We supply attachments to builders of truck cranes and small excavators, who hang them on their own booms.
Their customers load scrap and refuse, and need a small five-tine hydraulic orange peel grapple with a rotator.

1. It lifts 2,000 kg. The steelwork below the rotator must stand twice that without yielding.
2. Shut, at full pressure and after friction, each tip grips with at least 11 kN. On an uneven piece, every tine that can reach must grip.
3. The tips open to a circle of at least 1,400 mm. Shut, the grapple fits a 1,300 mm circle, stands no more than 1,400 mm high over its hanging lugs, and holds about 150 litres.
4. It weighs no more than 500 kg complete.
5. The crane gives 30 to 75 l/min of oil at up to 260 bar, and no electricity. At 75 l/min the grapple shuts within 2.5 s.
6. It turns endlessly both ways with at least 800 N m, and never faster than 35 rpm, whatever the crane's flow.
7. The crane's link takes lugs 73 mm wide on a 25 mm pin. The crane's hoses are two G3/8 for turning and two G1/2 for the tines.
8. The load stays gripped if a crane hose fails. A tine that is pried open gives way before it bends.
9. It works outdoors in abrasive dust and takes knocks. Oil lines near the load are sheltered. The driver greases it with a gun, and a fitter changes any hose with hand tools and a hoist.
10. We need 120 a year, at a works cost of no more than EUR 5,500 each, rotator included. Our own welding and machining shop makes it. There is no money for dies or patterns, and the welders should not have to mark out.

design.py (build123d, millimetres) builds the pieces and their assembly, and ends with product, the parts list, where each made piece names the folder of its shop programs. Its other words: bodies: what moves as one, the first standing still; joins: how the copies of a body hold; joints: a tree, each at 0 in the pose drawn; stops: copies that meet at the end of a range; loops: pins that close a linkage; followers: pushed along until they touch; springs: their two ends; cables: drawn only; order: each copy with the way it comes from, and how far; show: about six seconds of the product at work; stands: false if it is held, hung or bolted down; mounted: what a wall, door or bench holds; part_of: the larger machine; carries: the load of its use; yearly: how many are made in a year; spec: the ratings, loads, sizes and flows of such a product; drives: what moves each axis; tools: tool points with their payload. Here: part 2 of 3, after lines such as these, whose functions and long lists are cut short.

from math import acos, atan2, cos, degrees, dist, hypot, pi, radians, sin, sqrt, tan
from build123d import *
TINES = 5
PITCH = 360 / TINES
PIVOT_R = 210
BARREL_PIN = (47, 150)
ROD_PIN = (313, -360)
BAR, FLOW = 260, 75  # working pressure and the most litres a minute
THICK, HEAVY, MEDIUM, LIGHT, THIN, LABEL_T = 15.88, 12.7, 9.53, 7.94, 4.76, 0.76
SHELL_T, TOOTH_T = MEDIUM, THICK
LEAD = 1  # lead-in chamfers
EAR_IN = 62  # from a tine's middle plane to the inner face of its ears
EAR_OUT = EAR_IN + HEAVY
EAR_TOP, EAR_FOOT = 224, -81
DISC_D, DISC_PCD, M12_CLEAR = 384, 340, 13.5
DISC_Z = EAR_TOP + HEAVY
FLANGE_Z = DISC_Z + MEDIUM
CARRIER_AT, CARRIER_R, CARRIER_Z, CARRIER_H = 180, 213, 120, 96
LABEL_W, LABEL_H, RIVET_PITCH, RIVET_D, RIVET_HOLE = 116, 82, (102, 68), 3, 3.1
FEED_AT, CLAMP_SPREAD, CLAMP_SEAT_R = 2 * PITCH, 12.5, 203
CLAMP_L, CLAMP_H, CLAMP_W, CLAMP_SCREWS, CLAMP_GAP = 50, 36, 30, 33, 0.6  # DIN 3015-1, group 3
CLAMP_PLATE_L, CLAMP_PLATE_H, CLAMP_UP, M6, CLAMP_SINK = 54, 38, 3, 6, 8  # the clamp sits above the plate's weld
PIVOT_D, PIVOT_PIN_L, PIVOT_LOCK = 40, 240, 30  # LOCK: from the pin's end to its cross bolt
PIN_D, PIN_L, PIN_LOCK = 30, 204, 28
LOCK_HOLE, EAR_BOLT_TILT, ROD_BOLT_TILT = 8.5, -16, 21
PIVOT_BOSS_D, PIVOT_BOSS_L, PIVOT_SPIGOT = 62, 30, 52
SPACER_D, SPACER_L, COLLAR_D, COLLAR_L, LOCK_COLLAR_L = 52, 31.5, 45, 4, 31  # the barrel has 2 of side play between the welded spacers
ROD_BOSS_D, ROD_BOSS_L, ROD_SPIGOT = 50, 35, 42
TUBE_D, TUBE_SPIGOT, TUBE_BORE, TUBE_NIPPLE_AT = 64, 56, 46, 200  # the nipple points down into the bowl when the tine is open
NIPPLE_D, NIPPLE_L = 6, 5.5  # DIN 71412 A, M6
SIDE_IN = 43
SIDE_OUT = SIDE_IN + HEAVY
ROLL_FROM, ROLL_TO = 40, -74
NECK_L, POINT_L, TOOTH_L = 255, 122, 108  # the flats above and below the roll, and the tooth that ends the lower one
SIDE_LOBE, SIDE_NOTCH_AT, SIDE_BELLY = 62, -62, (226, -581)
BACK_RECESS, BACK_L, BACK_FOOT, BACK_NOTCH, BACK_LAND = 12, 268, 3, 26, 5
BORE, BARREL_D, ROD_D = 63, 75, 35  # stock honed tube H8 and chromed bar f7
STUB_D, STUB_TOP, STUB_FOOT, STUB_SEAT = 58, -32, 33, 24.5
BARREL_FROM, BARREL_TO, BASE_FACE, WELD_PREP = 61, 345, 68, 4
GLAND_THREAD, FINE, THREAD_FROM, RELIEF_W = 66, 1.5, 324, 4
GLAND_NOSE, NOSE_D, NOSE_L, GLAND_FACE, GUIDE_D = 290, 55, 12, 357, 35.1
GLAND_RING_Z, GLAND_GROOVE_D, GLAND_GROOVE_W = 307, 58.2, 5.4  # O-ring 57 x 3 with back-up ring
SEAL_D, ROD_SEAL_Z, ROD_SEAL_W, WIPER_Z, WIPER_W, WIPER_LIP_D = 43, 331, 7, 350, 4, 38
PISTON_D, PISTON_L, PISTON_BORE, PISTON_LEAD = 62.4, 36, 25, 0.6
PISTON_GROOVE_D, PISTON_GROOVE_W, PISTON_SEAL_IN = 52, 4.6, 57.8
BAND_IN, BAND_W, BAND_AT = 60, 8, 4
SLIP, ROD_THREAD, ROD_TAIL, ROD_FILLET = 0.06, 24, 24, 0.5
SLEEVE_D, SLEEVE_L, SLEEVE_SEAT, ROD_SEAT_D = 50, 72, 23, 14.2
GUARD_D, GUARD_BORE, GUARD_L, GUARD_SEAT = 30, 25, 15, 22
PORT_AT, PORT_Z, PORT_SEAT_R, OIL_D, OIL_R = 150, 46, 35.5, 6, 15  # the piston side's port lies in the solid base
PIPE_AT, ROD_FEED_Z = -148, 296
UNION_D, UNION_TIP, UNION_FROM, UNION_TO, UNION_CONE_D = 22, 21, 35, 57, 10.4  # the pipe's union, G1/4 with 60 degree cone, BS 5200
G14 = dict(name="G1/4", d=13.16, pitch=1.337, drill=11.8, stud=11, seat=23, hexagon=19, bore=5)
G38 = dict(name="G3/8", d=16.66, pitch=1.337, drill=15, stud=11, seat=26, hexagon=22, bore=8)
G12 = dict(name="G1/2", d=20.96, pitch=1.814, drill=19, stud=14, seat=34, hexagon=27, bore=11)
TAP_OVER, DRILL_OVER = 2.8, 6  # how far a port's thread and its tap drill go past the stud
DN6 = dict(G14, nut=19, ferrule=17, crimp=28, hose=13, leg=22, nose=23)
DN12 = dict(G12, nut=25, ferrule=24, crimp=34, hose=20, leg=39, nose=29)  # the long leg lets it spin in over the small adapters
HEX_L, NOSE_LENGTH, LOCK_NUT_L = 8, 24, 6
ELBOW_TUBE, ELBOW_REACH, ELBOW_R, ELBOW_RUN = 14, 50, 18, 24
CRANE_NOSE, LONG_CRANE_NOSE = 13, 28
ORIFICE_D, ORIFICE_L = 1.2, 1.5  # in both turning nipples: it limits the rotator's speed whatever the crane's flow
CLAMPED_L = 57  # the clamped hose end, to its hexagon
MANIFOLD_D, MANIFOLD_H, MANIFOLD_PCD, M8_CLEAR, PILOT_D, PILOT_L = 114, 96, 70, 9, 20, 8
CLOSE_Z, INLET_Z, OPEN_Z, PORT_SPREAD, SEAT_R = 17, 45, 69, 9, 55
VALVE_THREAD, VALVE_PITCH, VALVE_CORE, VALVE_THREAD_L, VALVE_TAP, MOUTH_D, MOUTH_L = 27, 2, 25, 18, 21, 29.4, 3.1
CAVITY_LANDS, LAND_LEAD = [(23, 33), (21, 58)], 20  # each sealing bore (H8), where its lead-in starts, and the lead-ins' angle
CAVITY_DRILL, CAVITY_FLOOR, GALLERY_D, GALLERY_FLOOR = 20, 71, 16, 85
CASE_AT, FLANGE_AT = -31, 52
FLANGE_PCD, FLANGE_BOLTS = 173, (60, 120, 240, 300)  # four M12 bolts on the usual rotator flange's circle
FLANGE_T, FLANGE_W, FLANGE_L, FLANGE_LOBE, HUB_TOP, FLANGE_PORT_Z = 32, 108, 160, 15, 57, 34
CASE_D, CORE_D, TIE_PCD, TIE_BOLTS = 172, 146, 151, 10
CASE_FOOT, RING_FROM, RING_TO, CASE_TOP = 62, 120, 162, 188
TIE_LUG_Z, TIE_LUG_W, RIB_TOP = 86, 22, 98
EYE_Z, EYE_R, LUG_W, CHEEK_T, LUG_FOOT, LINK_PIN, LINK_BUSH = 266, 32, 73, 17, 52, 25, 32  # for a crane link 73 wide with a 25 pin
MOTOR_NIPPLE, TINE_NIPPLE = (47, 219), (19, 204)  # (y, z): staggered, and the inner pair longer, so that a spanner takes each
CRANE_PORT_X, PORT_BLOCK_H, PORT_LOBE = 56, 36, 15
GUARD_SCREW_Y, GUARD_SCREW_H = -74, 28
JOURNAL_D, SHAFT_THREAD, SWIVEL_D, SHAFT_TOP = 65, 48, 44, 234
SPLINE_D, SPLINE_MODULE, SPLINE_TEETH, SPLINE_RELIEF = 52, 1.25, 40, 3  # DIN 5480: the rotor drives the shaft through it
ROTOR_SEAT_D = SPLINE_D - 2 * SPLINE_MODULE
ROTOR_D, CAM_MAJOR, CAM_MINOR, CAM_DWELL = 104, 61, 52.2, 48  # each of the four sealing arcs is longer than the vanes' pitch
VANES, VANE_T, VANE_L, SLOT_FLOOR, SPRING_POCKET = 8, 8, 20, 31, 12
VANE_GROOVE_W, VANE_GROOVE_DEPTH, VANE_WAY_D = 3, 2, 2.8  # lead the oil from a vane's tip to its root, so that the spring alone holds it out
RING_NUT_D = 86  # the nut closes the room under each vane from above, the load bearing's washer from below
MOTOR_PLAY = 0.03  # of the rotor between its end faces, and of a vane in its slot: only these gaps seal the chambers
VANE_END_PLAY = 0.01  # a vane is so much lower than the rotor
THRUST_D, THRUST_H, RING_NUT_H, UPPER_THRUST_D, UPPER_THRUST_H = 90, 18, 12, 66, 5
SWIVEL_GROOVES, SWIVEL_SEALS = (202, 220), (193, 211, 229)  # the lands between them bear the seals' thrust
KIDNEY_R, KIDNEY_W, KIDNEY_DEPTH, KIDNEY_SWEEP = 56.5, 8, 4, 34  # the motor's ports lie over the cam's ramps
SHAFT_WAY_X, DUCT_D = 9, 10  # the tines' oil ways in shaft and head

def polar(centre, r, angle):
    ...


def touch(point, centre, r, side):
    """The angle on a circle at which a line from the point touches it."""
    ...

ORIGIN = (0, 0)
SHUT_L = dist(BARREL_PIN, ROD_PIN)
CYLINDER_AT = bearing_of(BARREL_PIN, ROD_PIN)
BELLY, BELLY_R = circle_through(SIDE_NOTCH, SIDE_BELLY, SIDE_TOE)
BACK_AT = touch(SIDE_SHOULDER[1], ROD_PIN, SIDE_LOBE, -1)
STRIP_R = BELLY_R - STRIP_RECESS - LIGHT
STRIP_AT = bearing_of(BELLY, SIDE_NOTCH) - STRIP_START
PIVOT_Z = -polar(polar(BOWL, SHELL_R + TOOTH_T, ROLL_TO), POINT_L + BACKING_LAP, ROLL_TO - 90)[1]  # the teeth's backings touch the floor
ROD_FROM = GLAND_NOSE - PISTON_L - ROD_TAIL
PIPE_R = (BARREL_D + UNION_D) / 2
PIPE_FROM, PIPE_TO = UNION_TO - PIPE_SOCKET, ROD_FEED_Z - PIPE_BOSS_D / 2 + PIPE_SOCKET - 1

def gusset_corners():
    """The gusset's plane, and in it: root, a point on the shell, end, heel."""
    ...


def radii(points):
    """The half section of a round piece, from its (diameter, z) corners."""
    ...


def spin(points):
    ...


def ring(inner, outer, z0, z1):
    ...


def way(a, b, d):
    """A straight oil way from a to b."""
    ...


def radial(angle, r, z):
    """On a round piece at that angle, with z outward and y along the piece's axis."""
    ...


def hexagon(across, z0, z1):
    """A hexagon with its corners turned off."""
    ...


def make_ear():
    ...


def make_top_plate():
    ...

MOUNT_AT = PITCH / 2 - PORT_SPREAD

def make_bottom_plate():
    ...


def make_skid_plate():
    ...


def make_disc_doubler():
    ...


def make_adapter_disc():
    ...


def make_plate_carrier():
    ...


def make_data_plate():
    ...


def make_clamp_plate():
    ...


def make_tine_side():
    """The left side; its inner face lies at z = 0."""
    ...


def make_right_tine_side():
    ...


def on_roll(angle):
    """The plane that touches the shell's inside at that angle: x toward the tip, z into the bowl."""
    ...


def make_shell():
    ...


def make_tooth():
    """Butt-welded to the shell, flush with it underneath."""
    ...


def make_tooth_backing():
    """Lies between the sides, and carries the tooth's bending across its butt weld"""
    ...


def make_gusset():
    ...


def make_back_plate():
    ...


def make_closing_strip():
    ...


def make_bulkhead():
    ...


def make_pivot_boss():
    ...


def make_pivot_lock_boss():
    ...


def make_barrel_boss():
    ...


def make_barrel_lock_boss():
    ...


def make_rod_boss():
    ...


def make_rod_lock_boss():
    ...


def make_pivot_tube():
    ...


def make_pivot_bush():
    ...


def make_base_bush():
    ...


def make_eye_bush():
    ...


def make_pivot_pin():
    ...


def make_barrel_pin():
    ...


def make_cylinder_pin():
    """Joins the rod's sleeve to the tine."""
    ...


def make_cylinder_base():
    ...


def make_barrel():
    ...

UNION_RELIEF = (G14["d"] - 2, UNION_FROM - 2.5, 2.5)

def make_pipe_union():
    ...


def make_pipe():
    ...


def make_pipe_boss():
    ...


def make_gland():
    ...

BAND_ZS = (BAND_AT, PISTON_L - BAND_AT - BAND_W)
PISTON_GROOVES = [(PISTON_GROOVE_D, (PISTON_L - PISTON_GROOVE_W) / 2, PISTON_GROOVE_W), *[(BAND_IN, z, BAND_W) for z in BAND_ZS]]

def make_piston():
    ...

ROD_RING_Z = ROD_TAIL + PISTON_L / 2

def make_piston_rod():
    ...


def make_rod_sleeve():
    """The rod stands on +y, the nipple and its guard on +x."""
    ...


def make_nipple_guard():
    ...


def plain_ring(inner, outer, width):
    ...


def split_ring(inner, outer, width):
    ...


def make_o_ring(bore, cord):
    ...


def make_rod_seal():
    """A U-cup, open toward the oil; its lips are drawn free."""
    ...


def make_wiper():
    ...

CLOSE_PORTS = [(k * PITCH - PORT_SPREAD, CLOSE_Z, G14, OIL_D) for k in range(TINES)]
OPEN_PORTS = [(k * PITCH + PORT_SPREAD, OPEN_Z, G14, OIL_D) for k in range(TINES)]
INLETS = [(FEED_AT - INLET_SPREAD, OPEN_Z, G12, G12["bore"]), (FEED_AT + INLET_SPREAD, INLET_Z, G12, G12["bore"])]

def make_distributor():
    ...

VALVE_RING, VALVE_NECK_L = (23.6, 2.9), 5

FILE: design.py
def make_counterbalance_valve():
    """Cartridge, its shoulder at z = 0: pilot at the upper neck, inlet at the lower neck, load at the nose."""
    (upper, first), (lower, second) = CAVITY_LANDS
    inlet, waist, neck = MANIFOLD_H - INLET_Z, 17, VALVE_RING[0] + 0.2
    body = [(0, CAVITY_FLOOR - 1), (lower, CAVITY_FLOOR - 1), (lower, second + 2), (waist, second + 2), (waist, first + 12), (upper, first + 12), (upper, first + 2), (waist, first + 2),
            (waist, VALVE_THREAD_L), (VALVE_THREAD, VALVE_THREAD_L), (VALVE_THREAD, VALVE_NECK_L), (neck, VALVE_NECK_L), (neck, 0), (0, 0)]
    with BuildPart() as valve:
        add(spin([(d, -depth) for d, depth in body]))
        add([hexagon(32, 0, 20), spin([(0, 20), (26, 20), (26, 52), (22, 54), (0, 54)]), hexagon(17, 54, 66)])  # the spring's housing and the setting's cap
        add([way((0, 0, -CAVITY_FLOOR), (0, 0, 5 - inlet), 12), way((-waist, 0, -inlet), (waist, 0, -inlet), 8), way((0, -waist, -inlet), (0, waist, -inlet), 8)], mode=Mode.SUBTRACT)
    return valve.part


# ================================================================ bought fittings and fasteners
def make_adapter(size, nose):
    """Stud below z = 0, 60 degree cone nose above."""
    with BuildPart() as adapter:
        add(ring(0, size["d"], -size["stud"], HEX_L + nose))
        add(hexagon(size["hexagon"], 0, HEX_L))
        Hole(size["bore"] / 2)
    return adapter.part


def make_crane_nipple():
    """A restrictor: its orifice lies in the stud's end."""
    adapter = make_adapter(G38, CRANE_NOSE)
    with BuildPart() as nipple:
        add([adapter, ring(ORIFICE_D, G38["bore"], -G38["stud"], ORIFICE_L - G38["stud"])])
    return nipple.part


def make_elbow_adapter(size):
    """Adjustable: stud below z = 0 and lock nut above; the nose points along +x."""
    corner, block = (0, 0, size["leg"]), size["d"] + 1
    with BuildPart() as adapter:
        add([ring(0, size["d"], -size["stud"], size["leg"]), hexagon(size["hexagon"], 0, LOCK_NUT_L), way(corner, (size["nose"], 0, size["leg"]), size["d"])])
        with Locations(corner):
            Box(block, block, block)
        add([way((0, 0, -size["stud"]), (0, 0, size["leg"] + size["bore"] / 2), size["bore"]), way(corner, (size["nose"], 0, size["leg"]), size["bore"] - 0.1)], mode=Mode.SUBTRACT)
    return adapter.part


def swivel_nut(size):
    """Its mouth lies at z = 0."""
    return hexagon(size["hexagon"], 0, size["nut"]) - ring(0, size["d"], 0, size["stud"]) - ring(0, size["bore"] + 1, 0, size["nut"])


def ferrule(size, length):
    d = size["ferrule"]
    return spin([(size["bore"] + 1, 0), (d - 4, 0), (d, 2), (d, length - 1), (d - 1, length), (size["bore"] + 1, length)])


def make_straight_end(size):
    """The hose leaves along +z."""
    with BuildPart() as end:
        add([swivel_nut(size), ferrule(size, size["crimp"]).moved(Pos(0, 0, size["nut"]))])
    return end.part


def make_elbow_end(size):
    """The hose leaves along +x."""
    with BuildPart() as end:
        with BuildLine(Plane.XZ) as path:
            FilletPolyline((0, size["stud"]), (0, ELBOW_REACH), (ELBOW_RUN + 1, ELBOW_REACH), radius=ELBOW_R)
        with BuildSketch(Plane.XY.offset(size["stud"])):
            Circle(ELBOW_TUBE / 2)
            Circle(size["bore"] / 2, mode=Mode.SUBTRACT)
        sweep(path=path.line)
        add(swivel_nut(size))
        add(ferrule(size, size["crimp"]).moved(Plane((ELBOW_RUN, 0, ELBOW_REACH), z_dir=(1, 0, 0)).location))
    return end.part


def make_male_end(size, length):
    """A straight hose end: stud below z = 0, the hose leaves along +z."""
    with BuildPart() as end:
        add(ring(0, size["d"], -size["stud"], 0))
        add(hexagon(size["hexagon"], 0, HEX_L))
        add(ferrule(size, length).moved(Pos(0, 0, HEX_L)))
        Hole(size["bore"] / 2)
    return end.part


def make_dust_cap():
    d, deep = G12["d"], G12["stud"]
    with BuildPart() as cap:
        with BuildSketch(Plane.XZ):
            Polygon(*radii([(d, 0), (d + 6, 0), (d + 6, 2), (d + 3, 2), (d + 3, deep + 1), (d + 1, deep + 2), (0, deep + 2), (0, deep), (d, deep)]), align=None)
        revolve(axis=Axis.Z)
    return cap.part


def make_clamp_half():
    """Its back lies at z = 0; the hose runs along y."""
    with BuildPart() as half:
        with BuildSketch():
            RectangleRounded(CLAMP_L, CLAMP_W, 4)
        extrude(amount=(CLAMP_H - CLAMP_GAP) / 2)
        with Locations(Plane.XZ * Pos(0, CLAMP_H / 2)):
            Hole(DN12["ferrule"] / 2)
        with Locations(Plane.XY.rotated((180, 0, 0))):
            with GridLocations(CLAMP_SCREWS, 0, 2, 1):
                CounterBoreHole(6.6 / 2, 11 / 2, CLAMP_SINK)
    return half.part


def make_grease_nipple():
    with BuildPart() as nipple:
        with BuildSketch(Plane.XZ):
            Polygon(*radii([(1.5, -NIPPLE_L), (NIPPLE_D, -NIPPLE_L), (NIPPLE_D, 3), (4.5, 4.5), (4.5, 6), (6.5, 7.5), (6.5, 8.5), (4, 10), (0, 10), (0, 8), (1.5, 8)]), align=None)
        revolve(axis=Axis.Z)
        add(hexagon(7, 0, 3) - ring(0, 1.5, 0, 3))
    return nipple.part


def make_nipple_cap():
    with BuildPart() as cap:
        with BuildSketch(Plane.XZ):
            Polygon(*radii([(4.6, 4.6), (11, 4.6), (11, 10.5), (8, 12), (0, 12), (0, 10), (6.5, 10), (6.5, 7.3), (4.6, 5.9)]), align=None)
        revolve(axis=Axis.Z)
        with BuildSketch(Plane.XY.offset(4.6)):
            with Locations((4.5, 0)):
                RectangleRounded(13, 4.5, 1.5, align=(Align.MIN, Align.CENTER))
        extrude(amount=1.5)
    return cap.part


def make_hex_bolt(d, length):
    across, head = {8: (13, 5.3), 12: (18, 7.5)}[d]
    with BuildPart() as bolt:
        add(hexagon(across, 0, head))
        add(spin([(0, 0), (d, 0), (d, 0.6 - length), (d - 1.2, -length), (0, -length)]))
    return bolt.part


def make_cap_screw(d, length):
    head, key = {6: (10, 5), 8: (13, 6), 10: (16, 8)}[d]
    with BuildPart() as screw:
        with BuildSketch(Plane.XZ):
            Polygon(*radii([(0, d), (head - 0.2 * d, d), (head, 0.9 * d), (head, 0), (d, 0), (d, 0.6 - length), (d - 1.2, -length), (0, -length)]), align=None)
        revolve(axis=Axis.Z)
        with BuildSketch(Plane.XY.offset(d)):
            RegularPolygon(key / 2, 6, major_radius=False)
        extrude(amount=-0.55 * d, mode=Mode.SUBTRACT)
    return screw.part


def make_nut(d):
    across, height, collar = {8: (13, 6.8, 2.4), 12: (18, 10.8, 4.1), 24: (36, 21.5, 0)}[d]
    with BuildPart() as nut:
        add(hexagon(across, 0, height))
        if collar:
            add(spin([(0, height), (0.94 * across, height), (0.8 * across, height + collar), (0, height + collar)]))
        Hole(d / 2)
    return nut.part


def make_rivet():
    grip = THIN + LABEL_T
    with BuildPart() as rivet:
        with BuildSketch(Plane.XZ):
            Polygon(*radii([(0, 1.8), (3, 1.3), (5.2, 0), (RIVET_D, 0), (RIVET_D, -grip), (5.2, -grip), (3, -grip - 1.3), (0, -grip - 1.8)]), align=None)
        revolve(axis=Axis.Z)
    return rivet.part


# ================================================================ rotator, bought as one unit
RUN = 0.1  # running play of its shaft
THRUST_Z, NUT_TOP = RING_FROM + MOTOR_PLAY / 2 - THRUST_H, RING_TO + RING_NUT_H  # the load bearing holds the rotor midway between its end faces
LOWER_BUSH, UPPER_BUSH, DIRT_SEAL = (JOURNAL_D + 5, 82, 100), (SWIVEL_D + 4, 180, 190), (80, CASE_FOOT, 70)  # (outside, from, to)
SHAFT_SEAL = (JOURNAL_D + 10, 73, 79)  # holds the motor's pressure, in a closed groove
SWIVEL_SEAL_D, SWIVEL_SEAL_W, CASE_RING = SWIVEL_D + 7, 4, (130, 2)
SWIVEL_SQUEEZE, SHAFT_SQUEEZE, DIRT_SQUEEZE = 0.55, 0.75, 0.9  # the lips are drawn free
TIE_AT = [polar(ORIGIN, TIE_PCD / 2, k * 360 / TIE_BOLTS) for k in range(TIE_BOLTS)]
TIE_TOP = TIE_LUG_Z + 90
CRANE_PORTS = [(s * y, z, size) for s, (y, z), size in ((-1, MOTOR_NIPPLE, G38), (-1, TINE_NIPPLE, G12), (1, TINE_NIPPLE, G12), (1, MOTOR_NIPPLE, G38))]
RAMPS = [45 + 90 * k for k in range(4)]


def motor_ports(start, z, face):
    """Four kidneys in an end face of the motor, and a channel that joins one chamber to the one opposite."""
    ends, into = [polar(ORIGIN, KIDNEY_R, start + a) for a in (0, 180)], 1 if z > face else -1
    with BuildPart(mode=Mode.PRIVATE) as kidneys:
        with BuildSketch(Plane.XY.offset(face)):
            for a in RAMPS:
                SlotArc(Edge.make_three_point_arc(*[polar(ORIGIN, KIDNEY_R, a + s * KIDNEY_SWEEP / 2) for s in (-1, 0, 1)]), KIDNEY_W)
        extrude(amount=KIDNEY_DEPTH, dir=(0, 0, into))
    channel = Solid.make_torus(KIDNEY_R, 2.8, Plane((0, 0, z), x_dir=(*ends[0], 0), z_dir=(0, 0, 1)), major_angle=180)
    return [kidneys.part, channel, *[way((*p, face), (*p, z + 4 * into), 7) for p in ends]]


def lug_outline(r, foot):
    top = [polar((0, EYE_Z), r, touch((s * foot, CASE_TOP), (0, EYE_Z), r, s)) for s in (1, -1)]
    with BuildSketch(Plane.YZ, mode=Mode.PRIVATE) as outline:
        with BuildLine():
            Polyline(top[1], (-foot, CASE_TOP), (foot, CASE_TOP), top[0])
            ThreePointArc(top[0], (0, EYE_Z + r), top[1])
        make_face()
    return outline.sketch


def make_rotator_head():
    cheeks, web = lug_outline(EYE_R, LUG_FOOT), lug_outline(EYE_R - 4, LUG_FOOT - 12)
    with BuildPart() as head:
        for side in (1, -1):
            extrude(cheeks.moved(Pos(side * (LUG_W - CHEEK_T) / 2, 0, 0)), amount=CHEEK_T / 2, both=True)
        fillet(head.edges().filter_by_position(Axis.Z, CASE_TOP + 1, EYE_Z + EYE_R).filter_by(Axis.X, reverse=True), 2.5)
        extrude(web, amount=LUG_W / 2 - 1, both=True)
        add(spin([(0, RING_TO), (CASE_D - 3, RING_TO), (CASE_D, RING_TO + 1.5), (CASE_D, CASE_TOP - 3), (CASE_D - 6, CASE_TOP), (0, CASE_TOP)]))
        with BuildSketch(Plane.YZ.offset(LUG_W / 2 - 4)):
            with Locations((0, CASE_TOP)):
                Rectangle(2 * LUG_FOOT + 2, PORT_BLOCK_H, align=(Align.CENTER, Align.MIN))
            with Locations([(s * MOTOR_NIPPLE[0], MOTOR_NIPPLE[1]) for s in (-1, 1)]):
                Circle(PORT_LOBE)
        extrude(amount=CRANE_PORT_X - LUG_W / 2 + 4)
        with BuildSketch(Plane.XY.offset(CASE_TOP)):
            Polygon((-LUG_W / 2 + 2, -40), (-LUG_W / 2 + 2, 40), (-50, 36), (-61, 20), (-61, -20), (-50, -36), align=None)
        extrude(amount=PORT_BLOCK_H + 6, dir=(0, 0, 1))
        with Locations(Plane.YZ * Pos(0, EYE_Z)):
            Hole(LINK_BUSH / 2)
        rooms = [ring(0, UPPER_THRUST_D + 4, RING_TO, NUT_TOP + UPPER_THRUST_H), ring(0, UPPER_BUSH[0], NUT_TOP, UPPER_BUSH[2]), ring(0, SWIVEL_D + 2 * RUN, RING_TO, SHAFT_TOP + 2)]
        rooms += [ring(0, RING_NUT_D + 4, RING_TO, NUT_TOP + 1)]
        rooms += [ring(0, SWIVEL_SEAL_D, z - SWIVEL_SEAL_W / 2, z + SWIVEL_SEAL_W / 2) for z in SWIVEL_SEALS]
        rooms += [ring(0, SWIVEL_D + 16, z - 3.5, z + 3.5) for z in SWIVEL_GROOVES]
        rooms += [way((CRANE_PORT_X, y, z), (CRANE_PORT_X - size["stud"] - TAP_OVER, y, z), size["d"]) for y, z, size in CRANE_PORTS]
        rooms += [way((CRANE_PORT_X - G12["stud"], y, z), (18, 1.25 * y, groove_z), DUCT_D) for (y, z, _), groove_z in zip(CRANE_PORTS[1:3], SWIVEL_GROOVES)]
        for (y, z, size), ramp in ((CRANE_PORTS[0], RAMPS[3]), (CRANE_PORTS[3], RAMPS[0])):
            x, kidney_y = polar(ORIGIN, KIDNEY_R, ramp)
            rooms += [way((CRANE_PORT_X, y, z), (x - 4, y, z), size["bore"]), way((x, y, z), (x, kidney_y, RING_TO + 2), 5)]
        rooms += motor_ports(RAMPS[0], RING_TO + 12, RING_TO)
        rooms += [way((*p, RING_TO), (*p, TIE_TOP + 4), 10) for p in TIE_AT] + [way((0, GUARD_SCREW_Y, CASE_TOP), (0, GUARD_SCREW_Y, CASE_TOP - 12), 8)]
        for room in rooms:
            add(room, mode=Mode.SUBTRACT)
    return head.part


def cam_curve():
    """Two long and two short sealing arcs about the axis, and four ramps that run smoothly into them."""
    half = CAM_DWELL / 2
    with BuildLine(mode=Mode.PRIVATE) as curve:
        arcs = [CenterArc(ORIGIN, r, 90 * k - half, CAM_DWELL) for k, r in enumerate((CAM_MAJOR, CAM_MINOR) * 2)]
        for before, after in zip(arcs, arcs[1:] + arcs[:1]):
            Spline(before @ 1, after @ 0, tangents=(before % 1, after % 0))
    return curve.wire()


CAM = cam_curve()


def make_cam_ring():
    with BuildPart() as cam:
        with BuildSketch(Plane.XY.offset(RING_FROM)):
            Circle(CORE_D / 2 + 1)
            add(Face(CAM), mode=Mode.SUBTRACT)
            with Locations(TIE_AT):
                Circle(5.5, mode=Mode.SUBTRACT)
        extrude(amount=RING_TO - RING_FROM)
        bore, cord = CASE_RING
        for z in (RING_FROM, RING_TO - 0.8 * cord):
            add(ring(bore + cord - 2.7, bore + cord + 2.7, z, z + 0.8 * cord), mode=Mode.SUBTRACT)
    return cam.part


def make_rotator_housing():
    with BuildPart() as housing:
        with BuildSketch(Plane.XZ):
            Polygon(*radii([(0, CASE_FOOT), (CORE_D - 16, CASE_FOOT), (CORE_D - 14, TIE_LUG_Z), (CORE_D + 4, TIE_LUG_Z), (CORE_D + 4, RING_FROM), (0, RING_FROM)]), align=None)
        revolve(axis=Axis.Z)
        for start, width, z0, z1 in ((0, TIE_LUG_W + 4, TIE_LUG_Z, RING_FROM), (180 / TIE_BOLTS, TIE_LUG_W + 5, CASE_FOOT + 4, RIB_TOP)):
            with BuildSketch(Plane.XY.offset(z0)):
                with PolarLocations(CORE_D / 2, TIE_BOLTS, start):
                    Rectangle(30, width)
                Circle(CASE_D / 2, mode=Mode.INTERSECT)
            extrude(amount=z1 - z0)
        rooms = [ring(0, THRUST_D, THRUST_Z, RING_FROM), ring(0, JOURNAL_D + 0.4, CASE_FOOT, RING_FROM), ring(0, LOWER_BUSH[0], LOWER_BUSH[1], THRUST_Z), ring(0, *SHAFT_SEAL), ring(0, *DIRT_SEAL)]
        rooms += motor_ports(RAMPS[1], RING_FROM - 10, RING_FROM)
        rooms += [way((*p, TIE_LUG_Z), (*p, RING_FROM), 11) for p in TIE_AT] + [way((*p, CASE_FOOT), (*p, TIE_LUG_Z), 17.5) for p in TIE_AT]
        plug = Plane((*polar(ORIGIN, CASE_D / 2, -90), 82), z_dir=(0, 1, 0)).location  # the bearing's grease plug
        rooms += [ring(10, 16, -1, 3).moved(plug), ring(0, 5, -1, 4).moved(plug)]
        for room in rooms:
            add(room, mode=Mode.SUBTRACT)
    return housing.part


VANE_AT = [CASE_AT - FLANGE_AT + k * 360 / VANES for k in range(VANES)]


def spline_section():
    tip_r, foot = SPLINE_D / 2 - 0.1 * SPLINE_MODULE, SPLINE_MODULE * (pi / 2 + tan(radians(30)))
    with BuildSketch(mode=Mode.PRIVATE) as section:
        Circle(ROTOR_SEAT_D / 2)
        with PolarLocations(tip_r - SPLINE_MODULE / 2, SPLINE_TEETH, VANE_AT[0]):
            Trapezoid(foot, SPLINE_MODULE, 60, rotation=-90)
    return section.sketch


FLANGE_PORT_END = FLANGE_W / 2 - G12["stud"] - TAP_OVER


def make_rotator_shaft():
    bolts, spline = [polar(ORIGIN, FLANGE_PCD / 2, a) for a in FLANGE_BOLTS], spline_section()
    with BuildPart() as shaft:
        with BuildSketch():
            Rectangle(FLANGE_W, FLANGE_L)
            with Locations(bolts):
                Circle(FLANGE_LOBE)
        extrude(amount=FLANGE_T)
        with BuildSketch(Plane.YZ):
            with Locations((0, FLANGE_T)):
                Trapezoid(2 * 58, HUB_TOP - FLANGE_T, 65, align=(Align.CENTER, Align.MIN))
        extrude(amount=FLANGE_W / 2, both=True)
        add(spin([(0, HUB_TOP), (JOURNAL_D, HUB_TOP), (JOURNAL_D, RING_FROM), (ROTOR_SEAT_D, RING_FROM), (ROTOR_SEAT_D, RING_TO), (SHAFT_THREAD, RING_TO),
                  (SHAFT_THREAD, NUT_TOP), (SWIVEL_D, NUT_TOP), (SWIVEL_D, SHAFT_TOP - LEAD), (SWIVEL_D - 2 * LEAD, SHAFT_TOP), (0, SHAFT_TOP)]))
        with BuildSketch(Plane.XY.offset(RING_FROM + SPLINE_RELIEF)):
            add(spline)
        extrude(amount=RING_TO - RING_FROM - SPLINE_RELIEF)
        rooms = [way((*p, 0), (*p, FLANGE_T), M12_CLEAR) for p in bolts]
        for s, z in zip((1, -1), SWIVEL_GROOVES):  # the tines' two oil ways
            mouth = (s * FLANGE_W / 2, 0, FLANGE_PORT_Z)
            x = s * SHAFT_WAY_X
            rooms += [way(mouth, (s * FLANGE_PORT_END, 0, FLANGE_PORT_Z), G12["d"]), way(mouth, (x, 0, FLANGE_PORT_Z), DUCT_D),
                      way((x, 0, FLANGE_PORT_Z - 6), (x, 0, z + 4), G12["bore"]), way((x, -SWIVEL_D, z), (x, SWIVEL_D, z), 7)]
            plug = Plane((mouth[0], -s * 32, FLANGE_PORT_Z - 4), z_dir=(-s, 0, 0)).location  # a plugged second port
            rooms += [ring(17, 22, 0, 2).moved(plug), ring(0, 8, 0, 5).moved(plug)]
        for room in rooms:
            add(room, mode=Mode.SUBTRACT)
    return shaft.part


def make_rotor():
    spline = spline_section()
    with BuildPart() as rotor:
        with BuildSketch(Plane.XY.offset(RING_FROM + MOTOR_PLAY / 2)):
            Circle(ROTOR_D / 2)
            add(spline, mode=Mode.SUBTRACT)
            with PolarLocations(SLOT_FLOOR, VANES, VANE_AT[0]):
                Rectangle(ROTOR_D, VANE_T + MOTOR_PLAY, align=(Align.MIN, Align.CENTER), mode=Mode.SUBTRACT)
        extrude(amount=RING_TO - RING_FROM - MOTOR_PLAY)
    return rotor.part


def make_vane():
    """Its root lies at x = 0, the two lips of its tip at x = VANE_L."""
    nose = VANE_L - sqrt(VANE_T**2 - VANE_GROOVE_W**2) / 2
    with BuildPart() as vane:
        with BuildSketch():
            Rectangle(nose, VANE_T, align=(Align.MIN, Align.CENTER))
            with Locations((nose, 0)):
                Circle(VANE_T / 2)
            with Locations((VANE_L, 0)):
                Rectangle(2 * VANE_GROOVE_DEPTH, VANE_GROOVE_W, mode=Mode.SUBTRACT)
        extrude(amount=(RING_TO - RING_FROM - MOTOR_PLAY - VANE_END_PLAY) / 2, both=True)
        add([way((0, 0, 0), (SPRING_POCKET, 0, 0), 5.4), way((0, 0, 0), (VANE_L, 0, 0), VANE_WAY_D)], mode=Mode.SUBTRACT)
    return vane.part


def vane_root(angle):
    """How far out a vane's root lies when its tip bears on the cam ring."""
    r, turn = ROTOR_D / 2, Rot(0, 0, FLANGE_AT - CASE_AT + angle)
    for _ in range(6):
        r += min(CAM.distance_to((turn * Pos(r, s * VANE_GROOVE_W / 2)).position) for s in (-1, 1)) - 0.02
    return r - VANE_L


def make_lip_seal(shaft, outer, width, squeeze):
    with BuildPart() as seal:
        with BuildSketch(Plane.XZ):
            Polygon(*radii([(shaft + 1, 0), (outer, 0), (outer, width), (shaft + 1, width), (shaft - 2 * squeeze, width / 2)]), align=None)
        revolve(axis=Axis.Z)
    return seal.part


def make_thrust_bearing(bore, outer, height, rollers):
    """Two washers and their rollers."""
    washer, pitch_r = 0.28 * height, (bore + outer) / 4
    with BuildPart() as bearing:
        add([ring(bore, outer, 0, washer), ring(bore, outer, height - washer, height)])
        with PolarLocations(pitch_r, rollers):
            with Locations(Pos(0, 0, height / 2) * Rot(0, 90, 0)):
                Cylinder(height / 2 - washer + 0.1, (outer - bore) / 2 - 4)
    return bearing.part


# ================================================================ places
HEAD = Pos(0, 0, PIVOT_Z)
TINE = [HEAD * Rot(0, 0, k * PITCH) * Pos(PIVOT_R, 0, 0) for k in range(TINES)]
UPRIGHT = Plane.XZ.location  # a plate's x outward, y up, z toward -y
FLIP = Rot(0, 180, 0)


def on_axis(point, y, outward, tilt=0):
    """On a pin's axis at y, with z along -y (outward = -1) or +y, and y up, turned by tilt."""
    return Pos(point[0], y, point[1]) * UPRIGHT * Rot(0, 0, tilt) * (FLIP if outward > 0 else Location())


def cross_bolt(point, y, tilt, d, nut=False):
    """On top of a boss of that diameter, or under it."""
    return on_axis(point, y, -1, tilt) * Rot(90 if nut else -90, 0, 0) * Pos(0, 0, d / 2)


def opposite(v):
    """The same on the tine's other side."""
    return Vector(v.X, -v.Y, v.Z)


def facing(angle, r, z):
    """So far out from the head's axis, z outward and y up."""
    return HEAD * Plane((*polar(ORIGIN, r, angle), z), x_dir=(*polar(ORIGIN, 1, angle + 90), 0), z_dir=(*polar(ORIGIN, 1, angle), 0)).location


BARREL = [t * Pos(BARREL_PIN[0], 0, BARREL_PIN[1]) * Rot(0, 90 - CYLINDER_AT, 0) * Rot(0, 0, 180) for t in TINE]
SLEEVE_AT = Pos(0, 0, SHUT_L) * Rot(-90, 0, 0)
OUTWARD = Rot(0, 90, 0)  # z along +x
PISTON_Z = GLAND_NOSE - PISTON_L
BARREL_LOCK_Y = -EAR_OUT - LOCK_COLLAR_L / 2
PIVOT_LOCK_Y, ROD_LOCK_Y = PIVOT_LOCK - PIVOT_PIN_L / 2, PIN_LOCK - PIN_L / 2
LOCKS = [(ORIGIN, PIVOT_LOCK_Y, EAR_BOLT_TILT, PIVOT_BOSS_D), (BARREL_PIN, BARREL_LOCK_Y, EAR_BOLT_TILT, COLLAR_D), (ROD_PIN, ROD_LOCK_Y, ROD_BOLT_TILT, ROD_BOSS_D)]
GUSSET_AT = gusset_corners()[0]
GUSSETS = [GUSSET_AT.location, Plane(opposite(GUSSET_AT.origin), opposite(GUSSET_AT.x_dir), -opposite(GUSSET_AT.z_dir)).location * Pos(0, 0, -LIGHT)]  # the second is turned over
BACK = UPRIGHT * Pos(*ROD_PIN) * Rot(0, 0, BACK_AT) * Pos(SIDE_LOBE - BACK_RECESS - LIGHT, -BACK_FOOT) * Rot(0, 90, 0)
TOOTH = on_roll(ROLL_TO).location * Pos(POINT_L, 0, -SHELL_T)
BACKING = TOOTH * Pos(-POINT_L, 0, -TOOTH_T)
STRIP = UPRIGHT * Pos(*BELLY) * Rot(0, 0, STRIP_AT)
BULKHEAD = STRIP * Pos(STRIP_R + LIGHT, 0) * Rot(-90, 0, 0)
CARRIER = facing(CARRIER_AT, CARRIER_R, CARRIER_Z)
CLAMPS = [facing(FEED_AT + s * CLAMP_SPREAD, CLAMP_SEAT_R, DISC_Z + CLAMP_PLATE_H / 2 + CLAMP_UP) for s in (-1, 1)]
MANIFOLD_AT = HEAD * Pos(0, 0, EAR_FOOT)
CASE, FLANGE = (HEAD * Pos(0, 0, FLANGE_Z) * Rot(0, 0, a) for a in (CASE_AT, FLANGE_AT))
VANE_ROOTS = [vane_root(a) for a in VANE_AT]
VANE = [FLANGE * Rot(0, 0, a) * Pos(r, 0, (RING_FROM + RING_TO) / 2) for a, r in zip(VANE_AT, VANE_ROOTS)]


def on_nose(size):
    """Of a swivel nut on its elbow adapter."""
    return Pos(size["nose"] - size["stud"], 0, size["leg"]) * OUTWARD


FEED_TILT, FEED_SWIVEL = (12, 15), (-3, -71)  # the flange's elbows point up, and the upper ones across, for the hoses' bend radius
SMALL_PORTS = [facing(a, SEAT_R, EAR_FOOT + z) * Rot(0, 0, 90) for a, z, *_ in CLOSE_PORTS + OPEN_PORTS]
INLET_PORTS = [facing(a, SEAT_R, EAR_FOOT + z) * Rot(0, 0, 90) for a, z, *_ in INLETS]
FLANGE_PORTS = [facing(FLANGE_AT + a, FLANGE_W / 2, FLANGE_Z + FLANGE_PORT_Z) for a in (0, 180)]
CRANE_NIPPLES = [CASE * Pos(CRANE_PORT_X, y, z) * OUTWARD for y, z, _ in CRANE_PORTS]
CLAMPED_TOP = DISC_Z + 1 + CLAMPED_L + HEX_L
CLAMPED = [HEAD * Pos(*polar(ORIGIN, CLAMP_SEAT_R + CLAMP_H / 2, FEED_AT + s * CLAMP_SPREAD), CLAMPED_TOP) * Rot(0, 0, a) for s, a in zip((-1, 1), FEED_SWIVEL)]
LARGE_ELBOWS = [p * Pos(0, 0, HEX_L + NOSE_LENGTH - G12["stud"]) * Rot(0, 0, a) for p, a in zip(FLANGE_PORTS, (FEED_TILT[0], 180 - FEED_TILT[1]))] + CLAMPED
CYLINDER_PORTS = [b * radial(PORT_AT, PORT_SEAT_R, PORT_Z) * Rot(0, 0, -90) for b in BARREL]
PIPES = [b * Pos(*polar(ORIGIN, PIPE_R, PIPE_AT), 0) for b in BARREL]
LARGE_ENDS = [p * on_nose(DN12) for p in INLET_PORTS]
RISER_ENDS = [p * on_nose(DN6) for p in SMALL_PORTS]

CYLINDER_ENDS = [p * on_nose(DN6) for p in CYLINDER_PORTS] + [p * Pos(0, 0, UNION_TIP + G14["stud"]) * FLIP for p in PIPES]
DISC_BOLTS = [HEAD * Pos(*polar(ORIGIN, DISC_PCD / 2, (k + 0.5) * PITCH), 0) for k in range(TINES)]
FLANGE_HOLES = [FLANGE * Pos(*polar(ORIGIN, FLANGE_PCD / 2, a), 0) for a in FLANGE_BOLTS]
WASHER_T = 2.5
UNDER_DISC = -MEDIUM - THICK
SPRING_SETS = {"A": (0, 4), "B": (1, 3, 5, 7), "C": (2, 6)}  # one spring, as long as it sits under the vanes on the long arcs, the ramps and the short arcs

if __name__ == "__main__":
    ear, side, right_side, gusset, backing = make_ear(), make_tine_side(), make_right_tine_side(), make_gusset(), make_tooth_backing()
    shell, tooth, back, strip, bulkhead = make_shell(), make_tooth(), make_back_plate(), make_closing_strip(), make_bulkhead()
    pivot_boss, pivot_lock_boss, barrel_boss, barrel_lock_boss = make_pivot_boss(), make_pivot_lock_boss(), make_barrel_boss(), make_barrel_lock_boss()
    rod_boss, rod_lock_boss, tube, pivot_bush, eye_bush = make_rod_boss(), make_rod_lock_boss(), make_pivot_tube(), make_pivot_bush(), make_eye_bush()
    pivot_pin, barrel_pin, cylinder_pin, base_bush = make_pivot_pin(), make_barrel_pin(), make_cylinder_pin(), make_base_bush()
    base, barrel, pipe_union, pipe, pipe_boss = make_cylinder_base(), make_barrel(), make_pipe_union(), make_pipe(), make_pipe_boss()
    gland, piston, rod, sleeve, guard = make_gland(), make_piston(), make_piston_rod(), make_rod_sleeve(), make_nipple_guard()
    gland_ring, backup, rod_seal, wiper = make_o_ring(57, 3), split_ring(GLAND_GROOVE_D, BORE, 1.4), make_rod_seal(), make_wiper()
    expander, piston_seal = make_o_ring(52, 3.5), plain_ring(PISTON_SEAL_IN, BORE, PISTON_GROOVE_W - 0.2)
    band, rod_ring, piston_nut = split_ring(BAND_IN, BORE - 0.04, BAND_W - 0.2), make_o_ring(21, 2), make_nut(ROD_THREAD)
    nipple, nipple_cap, dust_cap, clamp_half, clamp_plate, clamp_screw = make_grease_nipple(), make_nipple_cap(), make_dust_cap(), make_clamp_half(), make_clamp_plate(), make_cap_screw(6, 35)
    small_adapter, inlet_adapter, large_adapter, large_elbow = make_elbow_adapter(DN6), make_elbow_adapter(DN12), make_adapter(G12, NOSE_LENGTH), make_elbow_end(DN12)
    small_end, large_end, clamped_end = make_straight_end(DN6), make_straight_end(DN12), make_male_end(DN12, CLAMPED_L)
    crane_nipple, long_nipple = make_crane_nipple(), make_adapter(G12, LONG_CRANE_NOSE)
    pivot_bolt, barrel_bolt, rod_bolt, mount_bolt, lock_nut = make_hex_bolt(8, 80), make_hex_bolt(8, 60), make_hex_bolt(8, 70), make_hex_bolt(8, 25), make_nut(8)
    disc_bolt, flange_bolt, large_nut, washer, rivet = make_hex_bolt(12, 45), make_hex_bolt(12, 80), make_nut(12), plain_ring(13, 24, WASHER_T), make_rivet()
    tie_bolt, vane, swivel_seal, case_ring = make_cap_screw(10, 90), make_vane(), make_lip_seal(SWIVEL_D, SWIVEL_SEAL_D, SWIVEL_SEAL_W, SWIVEL_SQUEEZE), make_o_ring(*CASE_RING)
    vane_springs = [plain_ring(3.6, 5, r - SLOT_FLOOR + SPRING_POCKET) for r in VANE_ROOTS[:3]]

    assembly = Compound(children=[
        CASE * make_rotator_head(),  # Rotator head-1
        CASE * make_cam_ring(),  # Rotator cam ring-1
        CASE * make_rotator_housing(),  # Rotator housing-1
        *[CASE * Pos(*p, TIE_LUG_Z) * FLIP * tie_bolt for p in TIE_AT],  # Rotator tie bolt
        CASE * Pos(0, GUARD_SCREW_Y, CASE_TOP + GUARD_SCREW_H) * make_cap_screw(8, GUARD_SCREW_H + 12),  # Rotator guard screw-1
        CASE * Pos(-LUG_W / 2, 0, EYE_Z) * OUTWARD * plain_ring(LINK_PIN, LINK_BUSH, LUG_W),  # Rotator eye bush-1
        CASE * Pos(0, 0, THRUST_Z) * make_thrust_bearing(JOURNAL_D + RUN, THRUST_D, THRUST_H, 18),  # Rotator load bearing-1
        CASE * Pos(0, 0, NUT_TOP) * make_thrust_bearing(SWIVEL_D + RUN, UPPER_THRUST_D, UPPER_THRUST_H, 18),  # Rotator upper thrust bearing-1
        CASE * Pos(0, 0, LOWER_BUSH[1]) * plain_ring(JOURNAL_D + RUN, LOWER_BUSH[0], LOWER_BUSH[2] - LOWER_BUSH[1]),  # Rotator lower bush-1
        CASE * Pos(0, 0, UPPER_BUSH[1]) * plain_ring(SWIVEL_D + RUN, UPPER_BUSH[0], UPPER_BUSH[2] - UPPER_BUSH[1]),  # Rotator upper bush-1
        CASE * Pos(0, 0, DIRT_SEAL[1]) * make_lip_seal(JOURNAL_D, DIRT_SEAL[0], DIRT_SEAL[2] - DIRT_SEAL[1], DIRT_SQUEEZE),  # Rotator dirt seal-1
        CASE * Pos(0, 0, SHAFT_SEAL[1]) * make_lip_seal(JOURNAL_D, SHAFT_SEAL[0], SHAFT_SEAL[2] - SHAFT_SEAL[1], SHAFT_SQUEEZE),  # Rotator shaft seal-1
        *[CASE * Pos(0, 0, z - SWIVEL_SEAL_W / 2) * swivel_seal for z in SWIVEL_SEALS],  # Rotator swivel seal
        *[CASE * Pos(0, 0, z) * case_ring for z in (RING_FROM + 0.8, RING_TO - 0.8)],  # Rotator O-ring
        *[p * crane_nipple for p in CRANE_NIPPLES[::3]],  # Crane nipple
        *[p * long_nipple for p in CRANE_NIPPLES[1:3]],  # Long crane nipple
        *[p * Pos(0, 0, HEX_L + LONG_CRANE_NOSE - G12["stud"]) * dust_cap for p in CRANE_NIPPLES[1:3]],  # Dust cap
        FLANGE * make_rotator_shaft(),  # Rotator shaft-1
        FLANGE * make_rotor(),  # Rotator rotor-1
        FLANGE * Pos(0, 0, RING_TO) * plain_ring(SHAFT_THREAD, RING_NUT_D, RING_NUT_H),  # Rotator ring nut-1
        *[p * vane for p in VANE],  # Rotator vane
        *[VANE[k] * Pos(SLOT_FLOOR - VANE_ROOTS[k], 0, 0) * OUTWARD * vane_springs[0] for k in SPRING_SETS["A"]],  # Rotator vane spring A
        *[VANE[k] * Pos(SLOT_FLOOR - VANE_ROOTS[k], 0, 0) * OUTWARD * vane_springs[1] for k in SPRING_SETS["B"]],  # Rotator vane spring B
        *[VANE[k] * Pos(SLOT_FLOOR - VANE_ROOTS[k], 0, 0) * OUTWARD * vane_springs[2] for k in SPRING_SETS["C"]],  # Rotator vane spring C

        HEAD * Pos(0, 0, DISC_Z) * make_adapter_disc(),  # Adapter disc-1
        HEAD * Pos(0, 0, DISC_Z - THICK) * make_disc_doubler(),  # Disc doubler-1
        *[p * Pos(0, 0, UNDER_DISC - WASHER_T) * FLIP * flange_bolt for p in FLANGE_HOLES],  # Flange bolt
        *[p * Pos(0, 0, FLANGE_Z + WASHER_T) * disc_bolt for p in DISC_BOLTS],  # Disc bolt
        *[p * washer for p in [p * Pos(0, 0, FLANGE_T) for p in FLANGE_HOLES] + [p * Pos(0, 0, FLANGE_Z) for p in DISC_BOLTS] + [p * Pos(0, 0, UNDER_DISC) * FLIP for p in FLANGE_HOLES]],  # Washer
        *[p * large_nut for p in [p * Pos(0, 0, FLANGE_T + WASHER_T) for p in FLANGE_HOLES] + [p * Pos(0, 0, EAR_TOP) * FLIP for p in DISC_BOLTS]],  # Large nut
        HEAD * Pos(0, 0, EAR_TOP) * make_top_plate(),  # Top plate-1
        HEAD * Pos(0, 0, EAR_FOOT - HEAVY) * make_bottom_plate(),  # Bottom plate-1
        HEAD * Pos(0, 0, EAR_FOOT - HEAVY - THICK) * make_skid_plate(),  # Skid plate-1
        *[t * Pos(0, y, 0) * UPRIGHT * ear for t in TINE for y in (-EAR_IN, EAR_OUT)],  # Ear
        *[t * on_axis(ORIGIN, -EAR_OUT, -1, EAR_BOLT_TILT) * pivot_lock_boss for t in TINE],  # Pivot lock boss
        *[t * on_axis(ORIGIN, EAR_OUT, 1) * pivot_boss for t in TINE],  # Pivot boss
        *[t * on_axis(BARREL_PIN, -EAR_IN, 1, EAR_BOLT_TILT) * barrel_lock_boss for t in TINE],  # Barrel lock boss
        *[t * on_axis(BARREL_PIN, EAR_IN, -1) * barrel_boss for t in TINE],  # Barrel boss
        CARRIER * make_plate_carrier(),  # Plate carrier-1
        CARRIER * Pos(0, 0, THIN) * make_data_plate(),  # Data plate-1
        *[CARRIER * p * Pos(0, 0, THIN + LABEL_T) * rivet for p in GridLocations(*RIVET_PITCH, 2, 2)],  # Rivet
        *[c * Pos(0, -CLAMP_UP, -LIGHT) * clamp_plate for c in CLAMPS],  # Clamp plate
        *[c * p * clamp_half for c in CLAMPS for p in (Location(), Pos(0, 0, CLAMP_H) * FLIP)],  # Clamp half
        *[c * Pos(s * CLAMP_SCREWS / 2, 0, CLAMP_H - CLAMP_SINK) * clamp_screw for c in CLAMPS for s in (-1, 1)],  # Clamp screw
        *[p * FLIP * clamped_end for p in CLAMPED],  # Clamped hose end
        *[p * large_adapter for p in FLANGE_PORTS],  # Large adapter
        *[p * large_elbow for p in LARGE_ELBOWS],  # Large elbow
        MANIFOLD_AT * make_distributor(),  # Distributor-1
        MANIFOLD_AT * Pos(0, 0, MANIFOLD_H) * make_counterbalance_valve(),  # Counterbalance valve-1
        MANIFOLD_AT * Pos(0, 0, MANIFOLD_H - VALVE_RING[1] / 2) * make_o_ring(*VALVE_RING),  # Valve O-ring-1
        *[MANIFOLD_AT * Pos(*polar(ORIGIN, MANIFOLD_PCD / 2, MOUNT_AT + k * PITCH), -HEAVY) * FLIP * mount_bolt for k in range(TINES)],  # Distributor bolt
        *[p * inlet_adapter for p in INLET_PORTS],  # Inlet adapter
        *[p * large_end for p in LARGE_ENDS],  # Large hose end
        *[p * small_adapter for p in SMALL_PORTS + CYLINDER_PORTS],  # Small adapter
        *[p * small_end for p in RISER_ENDS + CYLINDER_ENDS],  # Small hose end
        *[t * on_axis(ORIGIN, PIVOT_LOCK_Y, -1, EAR_BOLT_TILT) * pivot_pin for t in TINE],  # Pivot pin
        *[t * on_axis(BARREL_PIN, BARREL_LOCK_Y, -1, EAR_BOLT_TILT) * barrel_pin for t in TINE],  # Barrel pin
        *[t * on_axis(ROD_PIN, ROD_LOCK_Y, -1, ROD_BOLT_TILT) * cylinder_pin for t in TINE],  # Cylinder pin
        *[t * cross_bolt(*LOCKS[0]) * pivot_bolt for t in TINE],  # Pivot cross bolt
        *[t * cross_bolt(*LOCKS[1]) * barrel_bolt for t in TINE],  # Barrel cross bolt
        *[t * cross_bolt(*LOCKS[2]) * rod_bolt for t in TINE],  # Rod cross bolt
        *[t * cross_bolt(*lock, nut=True) * lock_nut for t in TINE for lock in LOCKS],  # Lock nut

        *[t * Pos(0, -SIDE_IN, 0) * UPRIGHT * side for t in TINE],  # Tine side
        *[t * Pos(0, SIDE_OUT, 0) * UPRIGHT * right_side for t in TINE],  # Right tine side
        *[t * shell for t in TINE],  # Shell
        *[t * TOOTH * tooth for t in TINE],  # Tooth
        *[t * BACKING * backing for t in TINE],  # Tooth backing
        *[t * g * gusset for t in TINE for g in GUSSETS],  # Gusset
        *[t * BACK * back for t in TINE],  # Back plate
        *[t * STRIP * strip for t in TINE],  # Closing strip
        *[t * BULKHEAD * bulkhead for t in TINE],  # Bulkhead
        *[t * on_axis(ORIGIN, 0, -1, TUBE_NIPPLE_AT) * tube for t in TINE],  # Pivot tube
        *[t * on_axis(ORIGIN, s * SIDE_OUT, s) * pivot_bush for t in TINE for s in (-1, 1)],  # Pivot bush
        *[t * on_axis(ROD_PIN, -SIDE_OUT, -1, ROD_BOLT_TILT) * rod_lock_boss for t in TINE],  # Rod lock boss
        *[t * on_axis(ROD_PIN, SIDE_OUT, 1) * rod_boss for t in TINE],  # Rod boss

        *[b * base for b in BARREL],  # Cylinder base
        *[b * barrel for b in BARREL],  # Barrel
        *[p * pipe_union for p in PIPES],  # Pipe union
        *[p * Pos(0, 0, PIPE_FROM) * pipe for p in PIPES],  # Pipe
        *[b * Rot(0, 0, PIPE_AT) * Pos(BARREL_D / 2, 0, ROD_FEED_Z) * OUTWARD * pipe_boss for b in BARREL],  # Pipe boss
        *[b * gland for b in BARREL],  # Gland
        *[b * Pos(0, 0, GLAND_RING_Z + 1.6) * gland_ring for b in BARREL],  # Gland O-ring
        *[b * Pos(0, 0, GLAND_RING_Z + 4) * backup for b in BARREL],  # Back-up ring
        *[b * Pos(0, 0, ROD_SEAL_Z + 0.7) * rod_seal for b in BARREL],  # Rod seal
        *[b * Pos(0, 0, WIPER_Z) * wiper for b in BARREL],  # Wiper
        *[b * Pos(0, 0, ROD_FROM) * rod for b in BARREL],  # Piston rod
        *[b * Pos(0, 0, PISTON_Z) * piston for b in BARREL],  # Piston
        *[b * Pos(0, 0, PISTON_Z) * FLIP * piston_nut for b in BARREL],  # Piston nut
        *[b * Pos(0, 0, PISTON_Z + PISTON_L / 2) * expander for b in BARREL],  # Seal expander
        *[b * Pos(0, 0, PISTON_Z + PISTON_GROOVES[0][1] + 0.1) * piston_seal for b in BARREL],  # Piston seal
        *[b * Pos(0, 0, PISTON_Z + z + 0.1) * band for b in BARREL for z in BAND_ZS],  # Wear band
        *[b * Pos(0, 0, ROD_FROM + ROD_RING_Z) * rod_ring for b in BARREL],  # Rod O-ring
        *[b * SLEEVE_AT * sleeve for b in BARREL],  # Rod sleeve
        *[b * SLEEVE_AT * Pos(GUARD_SEAT, 0, 0) * OUTWARD * guard for b in BARREL],  # Nipple guard
        *[t * on_axis(BARREL_PIN, s * STUB_SEAT, s) * base_bush for t in TINE for s in (-1, 1)],  # Base bush
        *[t * on_axis(ROD_PIN, s * SLEEVE_L / 2, s) * eye_bush for t in TINE for s in (-1, 1)],  # Eye bush
        *[p * OUTWARD * nipple for t, b in zip(TINE, BARREL) for p in (t * on_axis(ORIGIN, 0, -1, TUBE_NIPPLE_AT) * Pos(TUBE_D / 2, 0, 0), b * Pos(STUB_D / 2, 0, 0), b * SLEEVE_AT * Pos(GUARD_SEAT, 0, 0))],  # Grease nipple
        *[b * Pos(STUB_D / 2, 0, 0) * OUTWARD * Rot(0, 0, 180) * nipple_cap for b in BARREL],  # Nipple cap
    ])

# ================================================================ product
RED, BLACK, GREY, ZINC = "#e00a14 paint", "black paint", "#3a3d42 paint", "zinc steel"
S355, HARD, PIN_STEEL = "structural steel S355", "wear steel 450 HB", "alloy steel 42CrMo4"
ROTATOR = "hydraulic vane rotator 4.5 t, flanged, endless, 1090 N m, 260 bar, two swivel passages"
PISTON_AREA = 3.1416 * BORE**2 / 4
PUSH = BAR / 10 * PISTON_AREA  # N
TWIST = BAR / 10 * (RING_TO - RING_FROM) * (CAM_MAJOR**2 - CAM_MINOR**2) / 1000  # N m of the vane motor
GRIP = 11000  # N at the tip of a shut tine, after the pins' friction
RELIEF = 320  # bar, at which a pried tine gives way


def made(name, material, finish, **more):
    return {name: {"folder": name.lower().replace(" ", "_"), "material": material, "finish": finish, **more}}


def thread(male, d, pitch, a, b):
    return {"male": male, "d": d, "pitch": pitch, "from": list(a), "to": list(b)}


def on_z(male, d, pitch, z0, z1):
    return thread(male, d, pitch, (0, 0, z0), (0, 0, z1))


def bsp(male, size, z0, z1):
    return on_z(male, size["d"], size["pitch"], z0, z1)


def adapter_threads(size, elbow):
    tip = (size["nose"], 0, size["leg"]) if elbow else (0, 0, HEX_L + NOSE_LENGTH)
    root = (size["d"] / 2 + 1, 0, size["leg"]) if elbow else (0, 0, HEX_L + 6)
    return bsp(True, size, -size["stud"], 0), thread(True, size["d"], size["pitch"], root, tip)


def bought(name, finish, material, grams, *threads, **more):
    return {"bought": name, "finish": finish, "material": material, "grams": grams, **({"threads": list(threads)} if threads else {}), **more}


def at(place, *point):
    return [round(v, 3) for v in (place * Pos(*point)).position]


def toward(place, *way):
    return [round(v, 5) for v in (place * Pos(*way)).position - place.position]


def of(k, name, each=1):
    """The copies of a piece that belong to tine k."""
    return [f"{name}-{k * each + i + 1}" for i in range(each)]


def one(k, name):
    return f"{name}-{k + 1}"


def every(name, first, last=None):
    return [f"{name}-{i}" for i in (range(first, last + 1) if last else range(1, first + 1))]


def put(copies, way=None, travel=60, **more):
    return {"put": [copies] if isinstance(copies, str) else copies, **({"from": way, "travel": travel} if way else {}), **more}


pieces = {
    **{k: v for name in ("Top plate", "Bottom plate", "Skid plate", "Ear", "Pivot boss", "Pivot lock boss", "Barrel boss", "Barrel lock boss", "Plate carrier", "Clamp plate",
                         "Gusset", "Back plate", "Closing strip", "Bulkhead", "Pivot tube", "Rod boss", "Rod lock boss") for k, v in made(name, S355, RED).items()},
    **{k: v for name in ("Cylinder base", "Pipe", "Pipe boss", "Rod sleeve", "Nipple guard") for k, v in made(name, S355, BLACK).items()},
    **made("Pipe union", S355, BLACK, threads=[bsp(True, G14, UNION_TIP, UNION_RELIEF[1])]),
    **made("Shell", HARD, RED), **made("Tooth", HARD, RED), **made("Tooth backing", HARD, RED),
    **made("Tine side", HARD, RED), **made("Right tine side", HARD, RED),
    **made("Adapter disc", S355, GREY), **made("Disc doubler", S355, GREY),
    **made("Data plate", "aluminium 5052-H32", "aluminium"),
    **made("Pivot pin", PIN_STEEL, RED), **made("Barrel pin", PIN_STEEL, "blackened steel"), **made("Cylinder pin", PIN_STEEL, "blackened steel"),  # quenched and tempered bar
    **{k: v for name in ("Pivot bush", "Base bush", "Eye bush") for k, v in made(name, "phosphor bronze", "bronze").items()},
    **made("Barrel", S355, BLACK, threads=[on_z(False, GLAND_THREAD, FINE, THREAD_FROM, BARREL_TO)]),
    **made("Gland", "ductile iron", BLACK, threads=[on_z(True, GLAND_THREAD, FINE, THREAD_FROM, BARREL_TO - RELIEF_W)]),
    **made("Piston", "steel C45", "steel"), **made("Piston rod", S355, "chrome"),
    **made("Distributor", S355, ZINC),
    "Rotator head": bought(ROTATOR, BLACK, "steel", 7870, *[thread(False, size["d"], size["pitch"], (CRANE_PORT_X, y, z), (CRANE_PORT_X - size["stud"] - TAP_OVER, y, z)) for y, z, size in CRANE_PORTS],
                           *[thread(False, 10, 1.5, (*p, RING_TO), (*p, TIE_TOP + 4)) for p in TIE_AT], thread(False, 8, 1.25, (0, GUARD_SCREW_Y, CASE_TOP), (0, GUARD_SCREW_Y, CASE_TOP - 12))),
    "Rotator cam ring": bought(ROTATOR, BLACK, "steel", 2250),
    "Rotator housing": bought(ROTATOR, BLACK, "ductile iron", 6100),
    "Rotator shaft": bought(ROTATOR, BLACK, "steel", 9500, *[thread(False, G12["d"], G12["pitch"], (s * FLANGE_W / 2, 0, FLANGE_PORT_Z), (s * FLANGE_PORT_END, 0, FLANGE_PORT_Z)) for s in (1, -1)],
                            on_z(True, SHAFT_THREAD, FINE, RING_TO, NUT_TOP)),
    "Rotator rotor": bought(ROTATOR, "steel", "steel", 1700),
    "Rotator ring nut": bought(ROTATOR, "steel", "steel", 380, on_z(False, SHAFT_THREAD, FINE, 0, RING_NUT_H)),
    "Rotator vane": bought(ROTATOR, "steel", "steel", 48),
    **{f"Rotator vane spring {name}": bought(ROTATOR, "steel", "spring steel", 1) for name in SPRING_SETS},
    "Rotator tie bolt": bought(ROTATOR, "blackened steel", "steel", 68, on_z(True, 10, 1.5, TIE_LUG_Z - TIE_TOP, -50)),
    "Rotator guard screw": bought(ROTATOR, "blackened steel", "steel", 22, on_z(True, 8, 1.25, -GUARD_SCREW_H - 12, 0)),
    "Rotator eye bush": bought(ROTATOR, "brass", "bronze", 200),
    "Rotator load bearing": bought(ROTATOR, "steel", "steel", 310),
    "Rotator upper thrust bearing": bought(ROTATOR, "steel", "steel", 50),
    "Rotator lower bush": bought(ROTATOR, "bronze", "bronze", 82),
    "Rotator upper bush": bought(ROTATOR, "bronze", "bronze", 25),
    "Rotator dirt seal": bought(ROTATOR, "black rubber", "rubber NBR", 17),
    "Rotator shaft seal": bought(ROTATOR, "blue plastic", "TPU", 7),
    "Rotator swivel seal": bought(ROTATOR, "black rubber", "rubber NBR", 3),
    "Rotator O-ring": bought(ROTATOR, "black rubber", "rubber NBR", 2),
    "Counterbalance valve": bought(f"vented counterbalance valve cartridge, ISO 7789 three-port M27x2, relief set to {RELIEF} bar, pilot ratio 8:1, 350 bar, 120 l/min", ZINC, "steel", 420,
                                   on_z(True, VALVE_THREAD, VALVE_PITCH, -VALVE_THREAD_L, -VALVE_NECK_L)),
    "Large adapter": bought("hydraulic adapter 1/2 BSP male-male with captive face seal, 350 bar", ZINC, "steel", 100, *adapter_threads(G12, False)),
    "Inlet adapter": bought("long adjustable elbow adapter 1/2 BSP male-male with lock nut and captive face seal, 350 bar", ZINC, "steel", 190, *adapter_threads(DN12, True)),
    "Small adapter": bought("adjustable elbow adapter 1/4 BSP male-male with lock nut and captive face seal, 400 bar", ZINC, "steel", 60, *adapter_threads(DN6, True)),
    "Crane nipple": bought(f"hydraulic restrictor nipple 3/8 BSP with {ORIFICE_D} mm orifice and captive face seal, for the crane's hose, 400 bar", ZINC, "steel", 50, bsp(True, G38, -G38["stud"], 0)),
    "Long crane nipple": bought("long hydraulic nipple 1/2 BSP with captive face seal, for the crane's hose, 350 bar", ZINC, "steel", 110, bsp(True, G12, -G12["stud"], 0)),
    "Large elbow": bought("crimped hose end DN12, 90 degrees, 1/2 BSP swivel nut, 350 bar", ZINC, "steel", 180, bsp(False, G12, 0, G12["stud"])),
    "Large hose end": bought("crimped hose end DN12, straight, 1/2 BSP swivel nut, 350 bar", ZINC, "steel", 150, bsp(False, G12, 0, G12["stud"])),
    "Clamped hose end": bought("crimped hose end DN12, straight, 1/2 BSP male with 60 degree cone, 350 bar", ZINC, "steel", 200, bsp(True, G12, -G12["stud"], 0)),
    "Small hose end": bought("crimped hose end DN6, straight, 1/4 BSP swivel nut, 400 bar", ZINC, "steel", 65, bsp(False, G14, 0, G14["stud"])),
    "Dust cap": bought("push-on dust cap 1/2 BSP", "yellow plastic", "LDPE", 3),
    "Clamp half": bought("pipe clamp half DIN 3015-1 group 3", "#1f302c plastic", "PP", 14),
    "Grease nipple": bought("grease nipple DIN 71412 A M6", ZINC, "steel", 3, on_z(True, NIPPLE_D, 1, -NIPPLE_L, 0)),
    "Nipple cap": bought("grease nipple cap", "yellow plastic", "TPE", 1),
    "Rod seal": bought("rod seal, polyurethane U-cup 35x43x6.3, 400 bar", "blue plastic", "TPU", 3),
    "Wiper": bought("rod wiper 35x43x4, polyurethane", "blue plastic", "TPU", 3),
    "Piston seal": bought("piston seal ring 63x58x4.4, polyurethane, 400 bar", "blue plastic", "TPU", 3),
    "Back-up ring": bought("split back-up ring 58x63x1.4", "white plastic", "PTFE", 1, flexible=True),
    "Wear band": bought("split guide band 60x63x8", "brown plastic", "PTFE", 5, flexible=True),
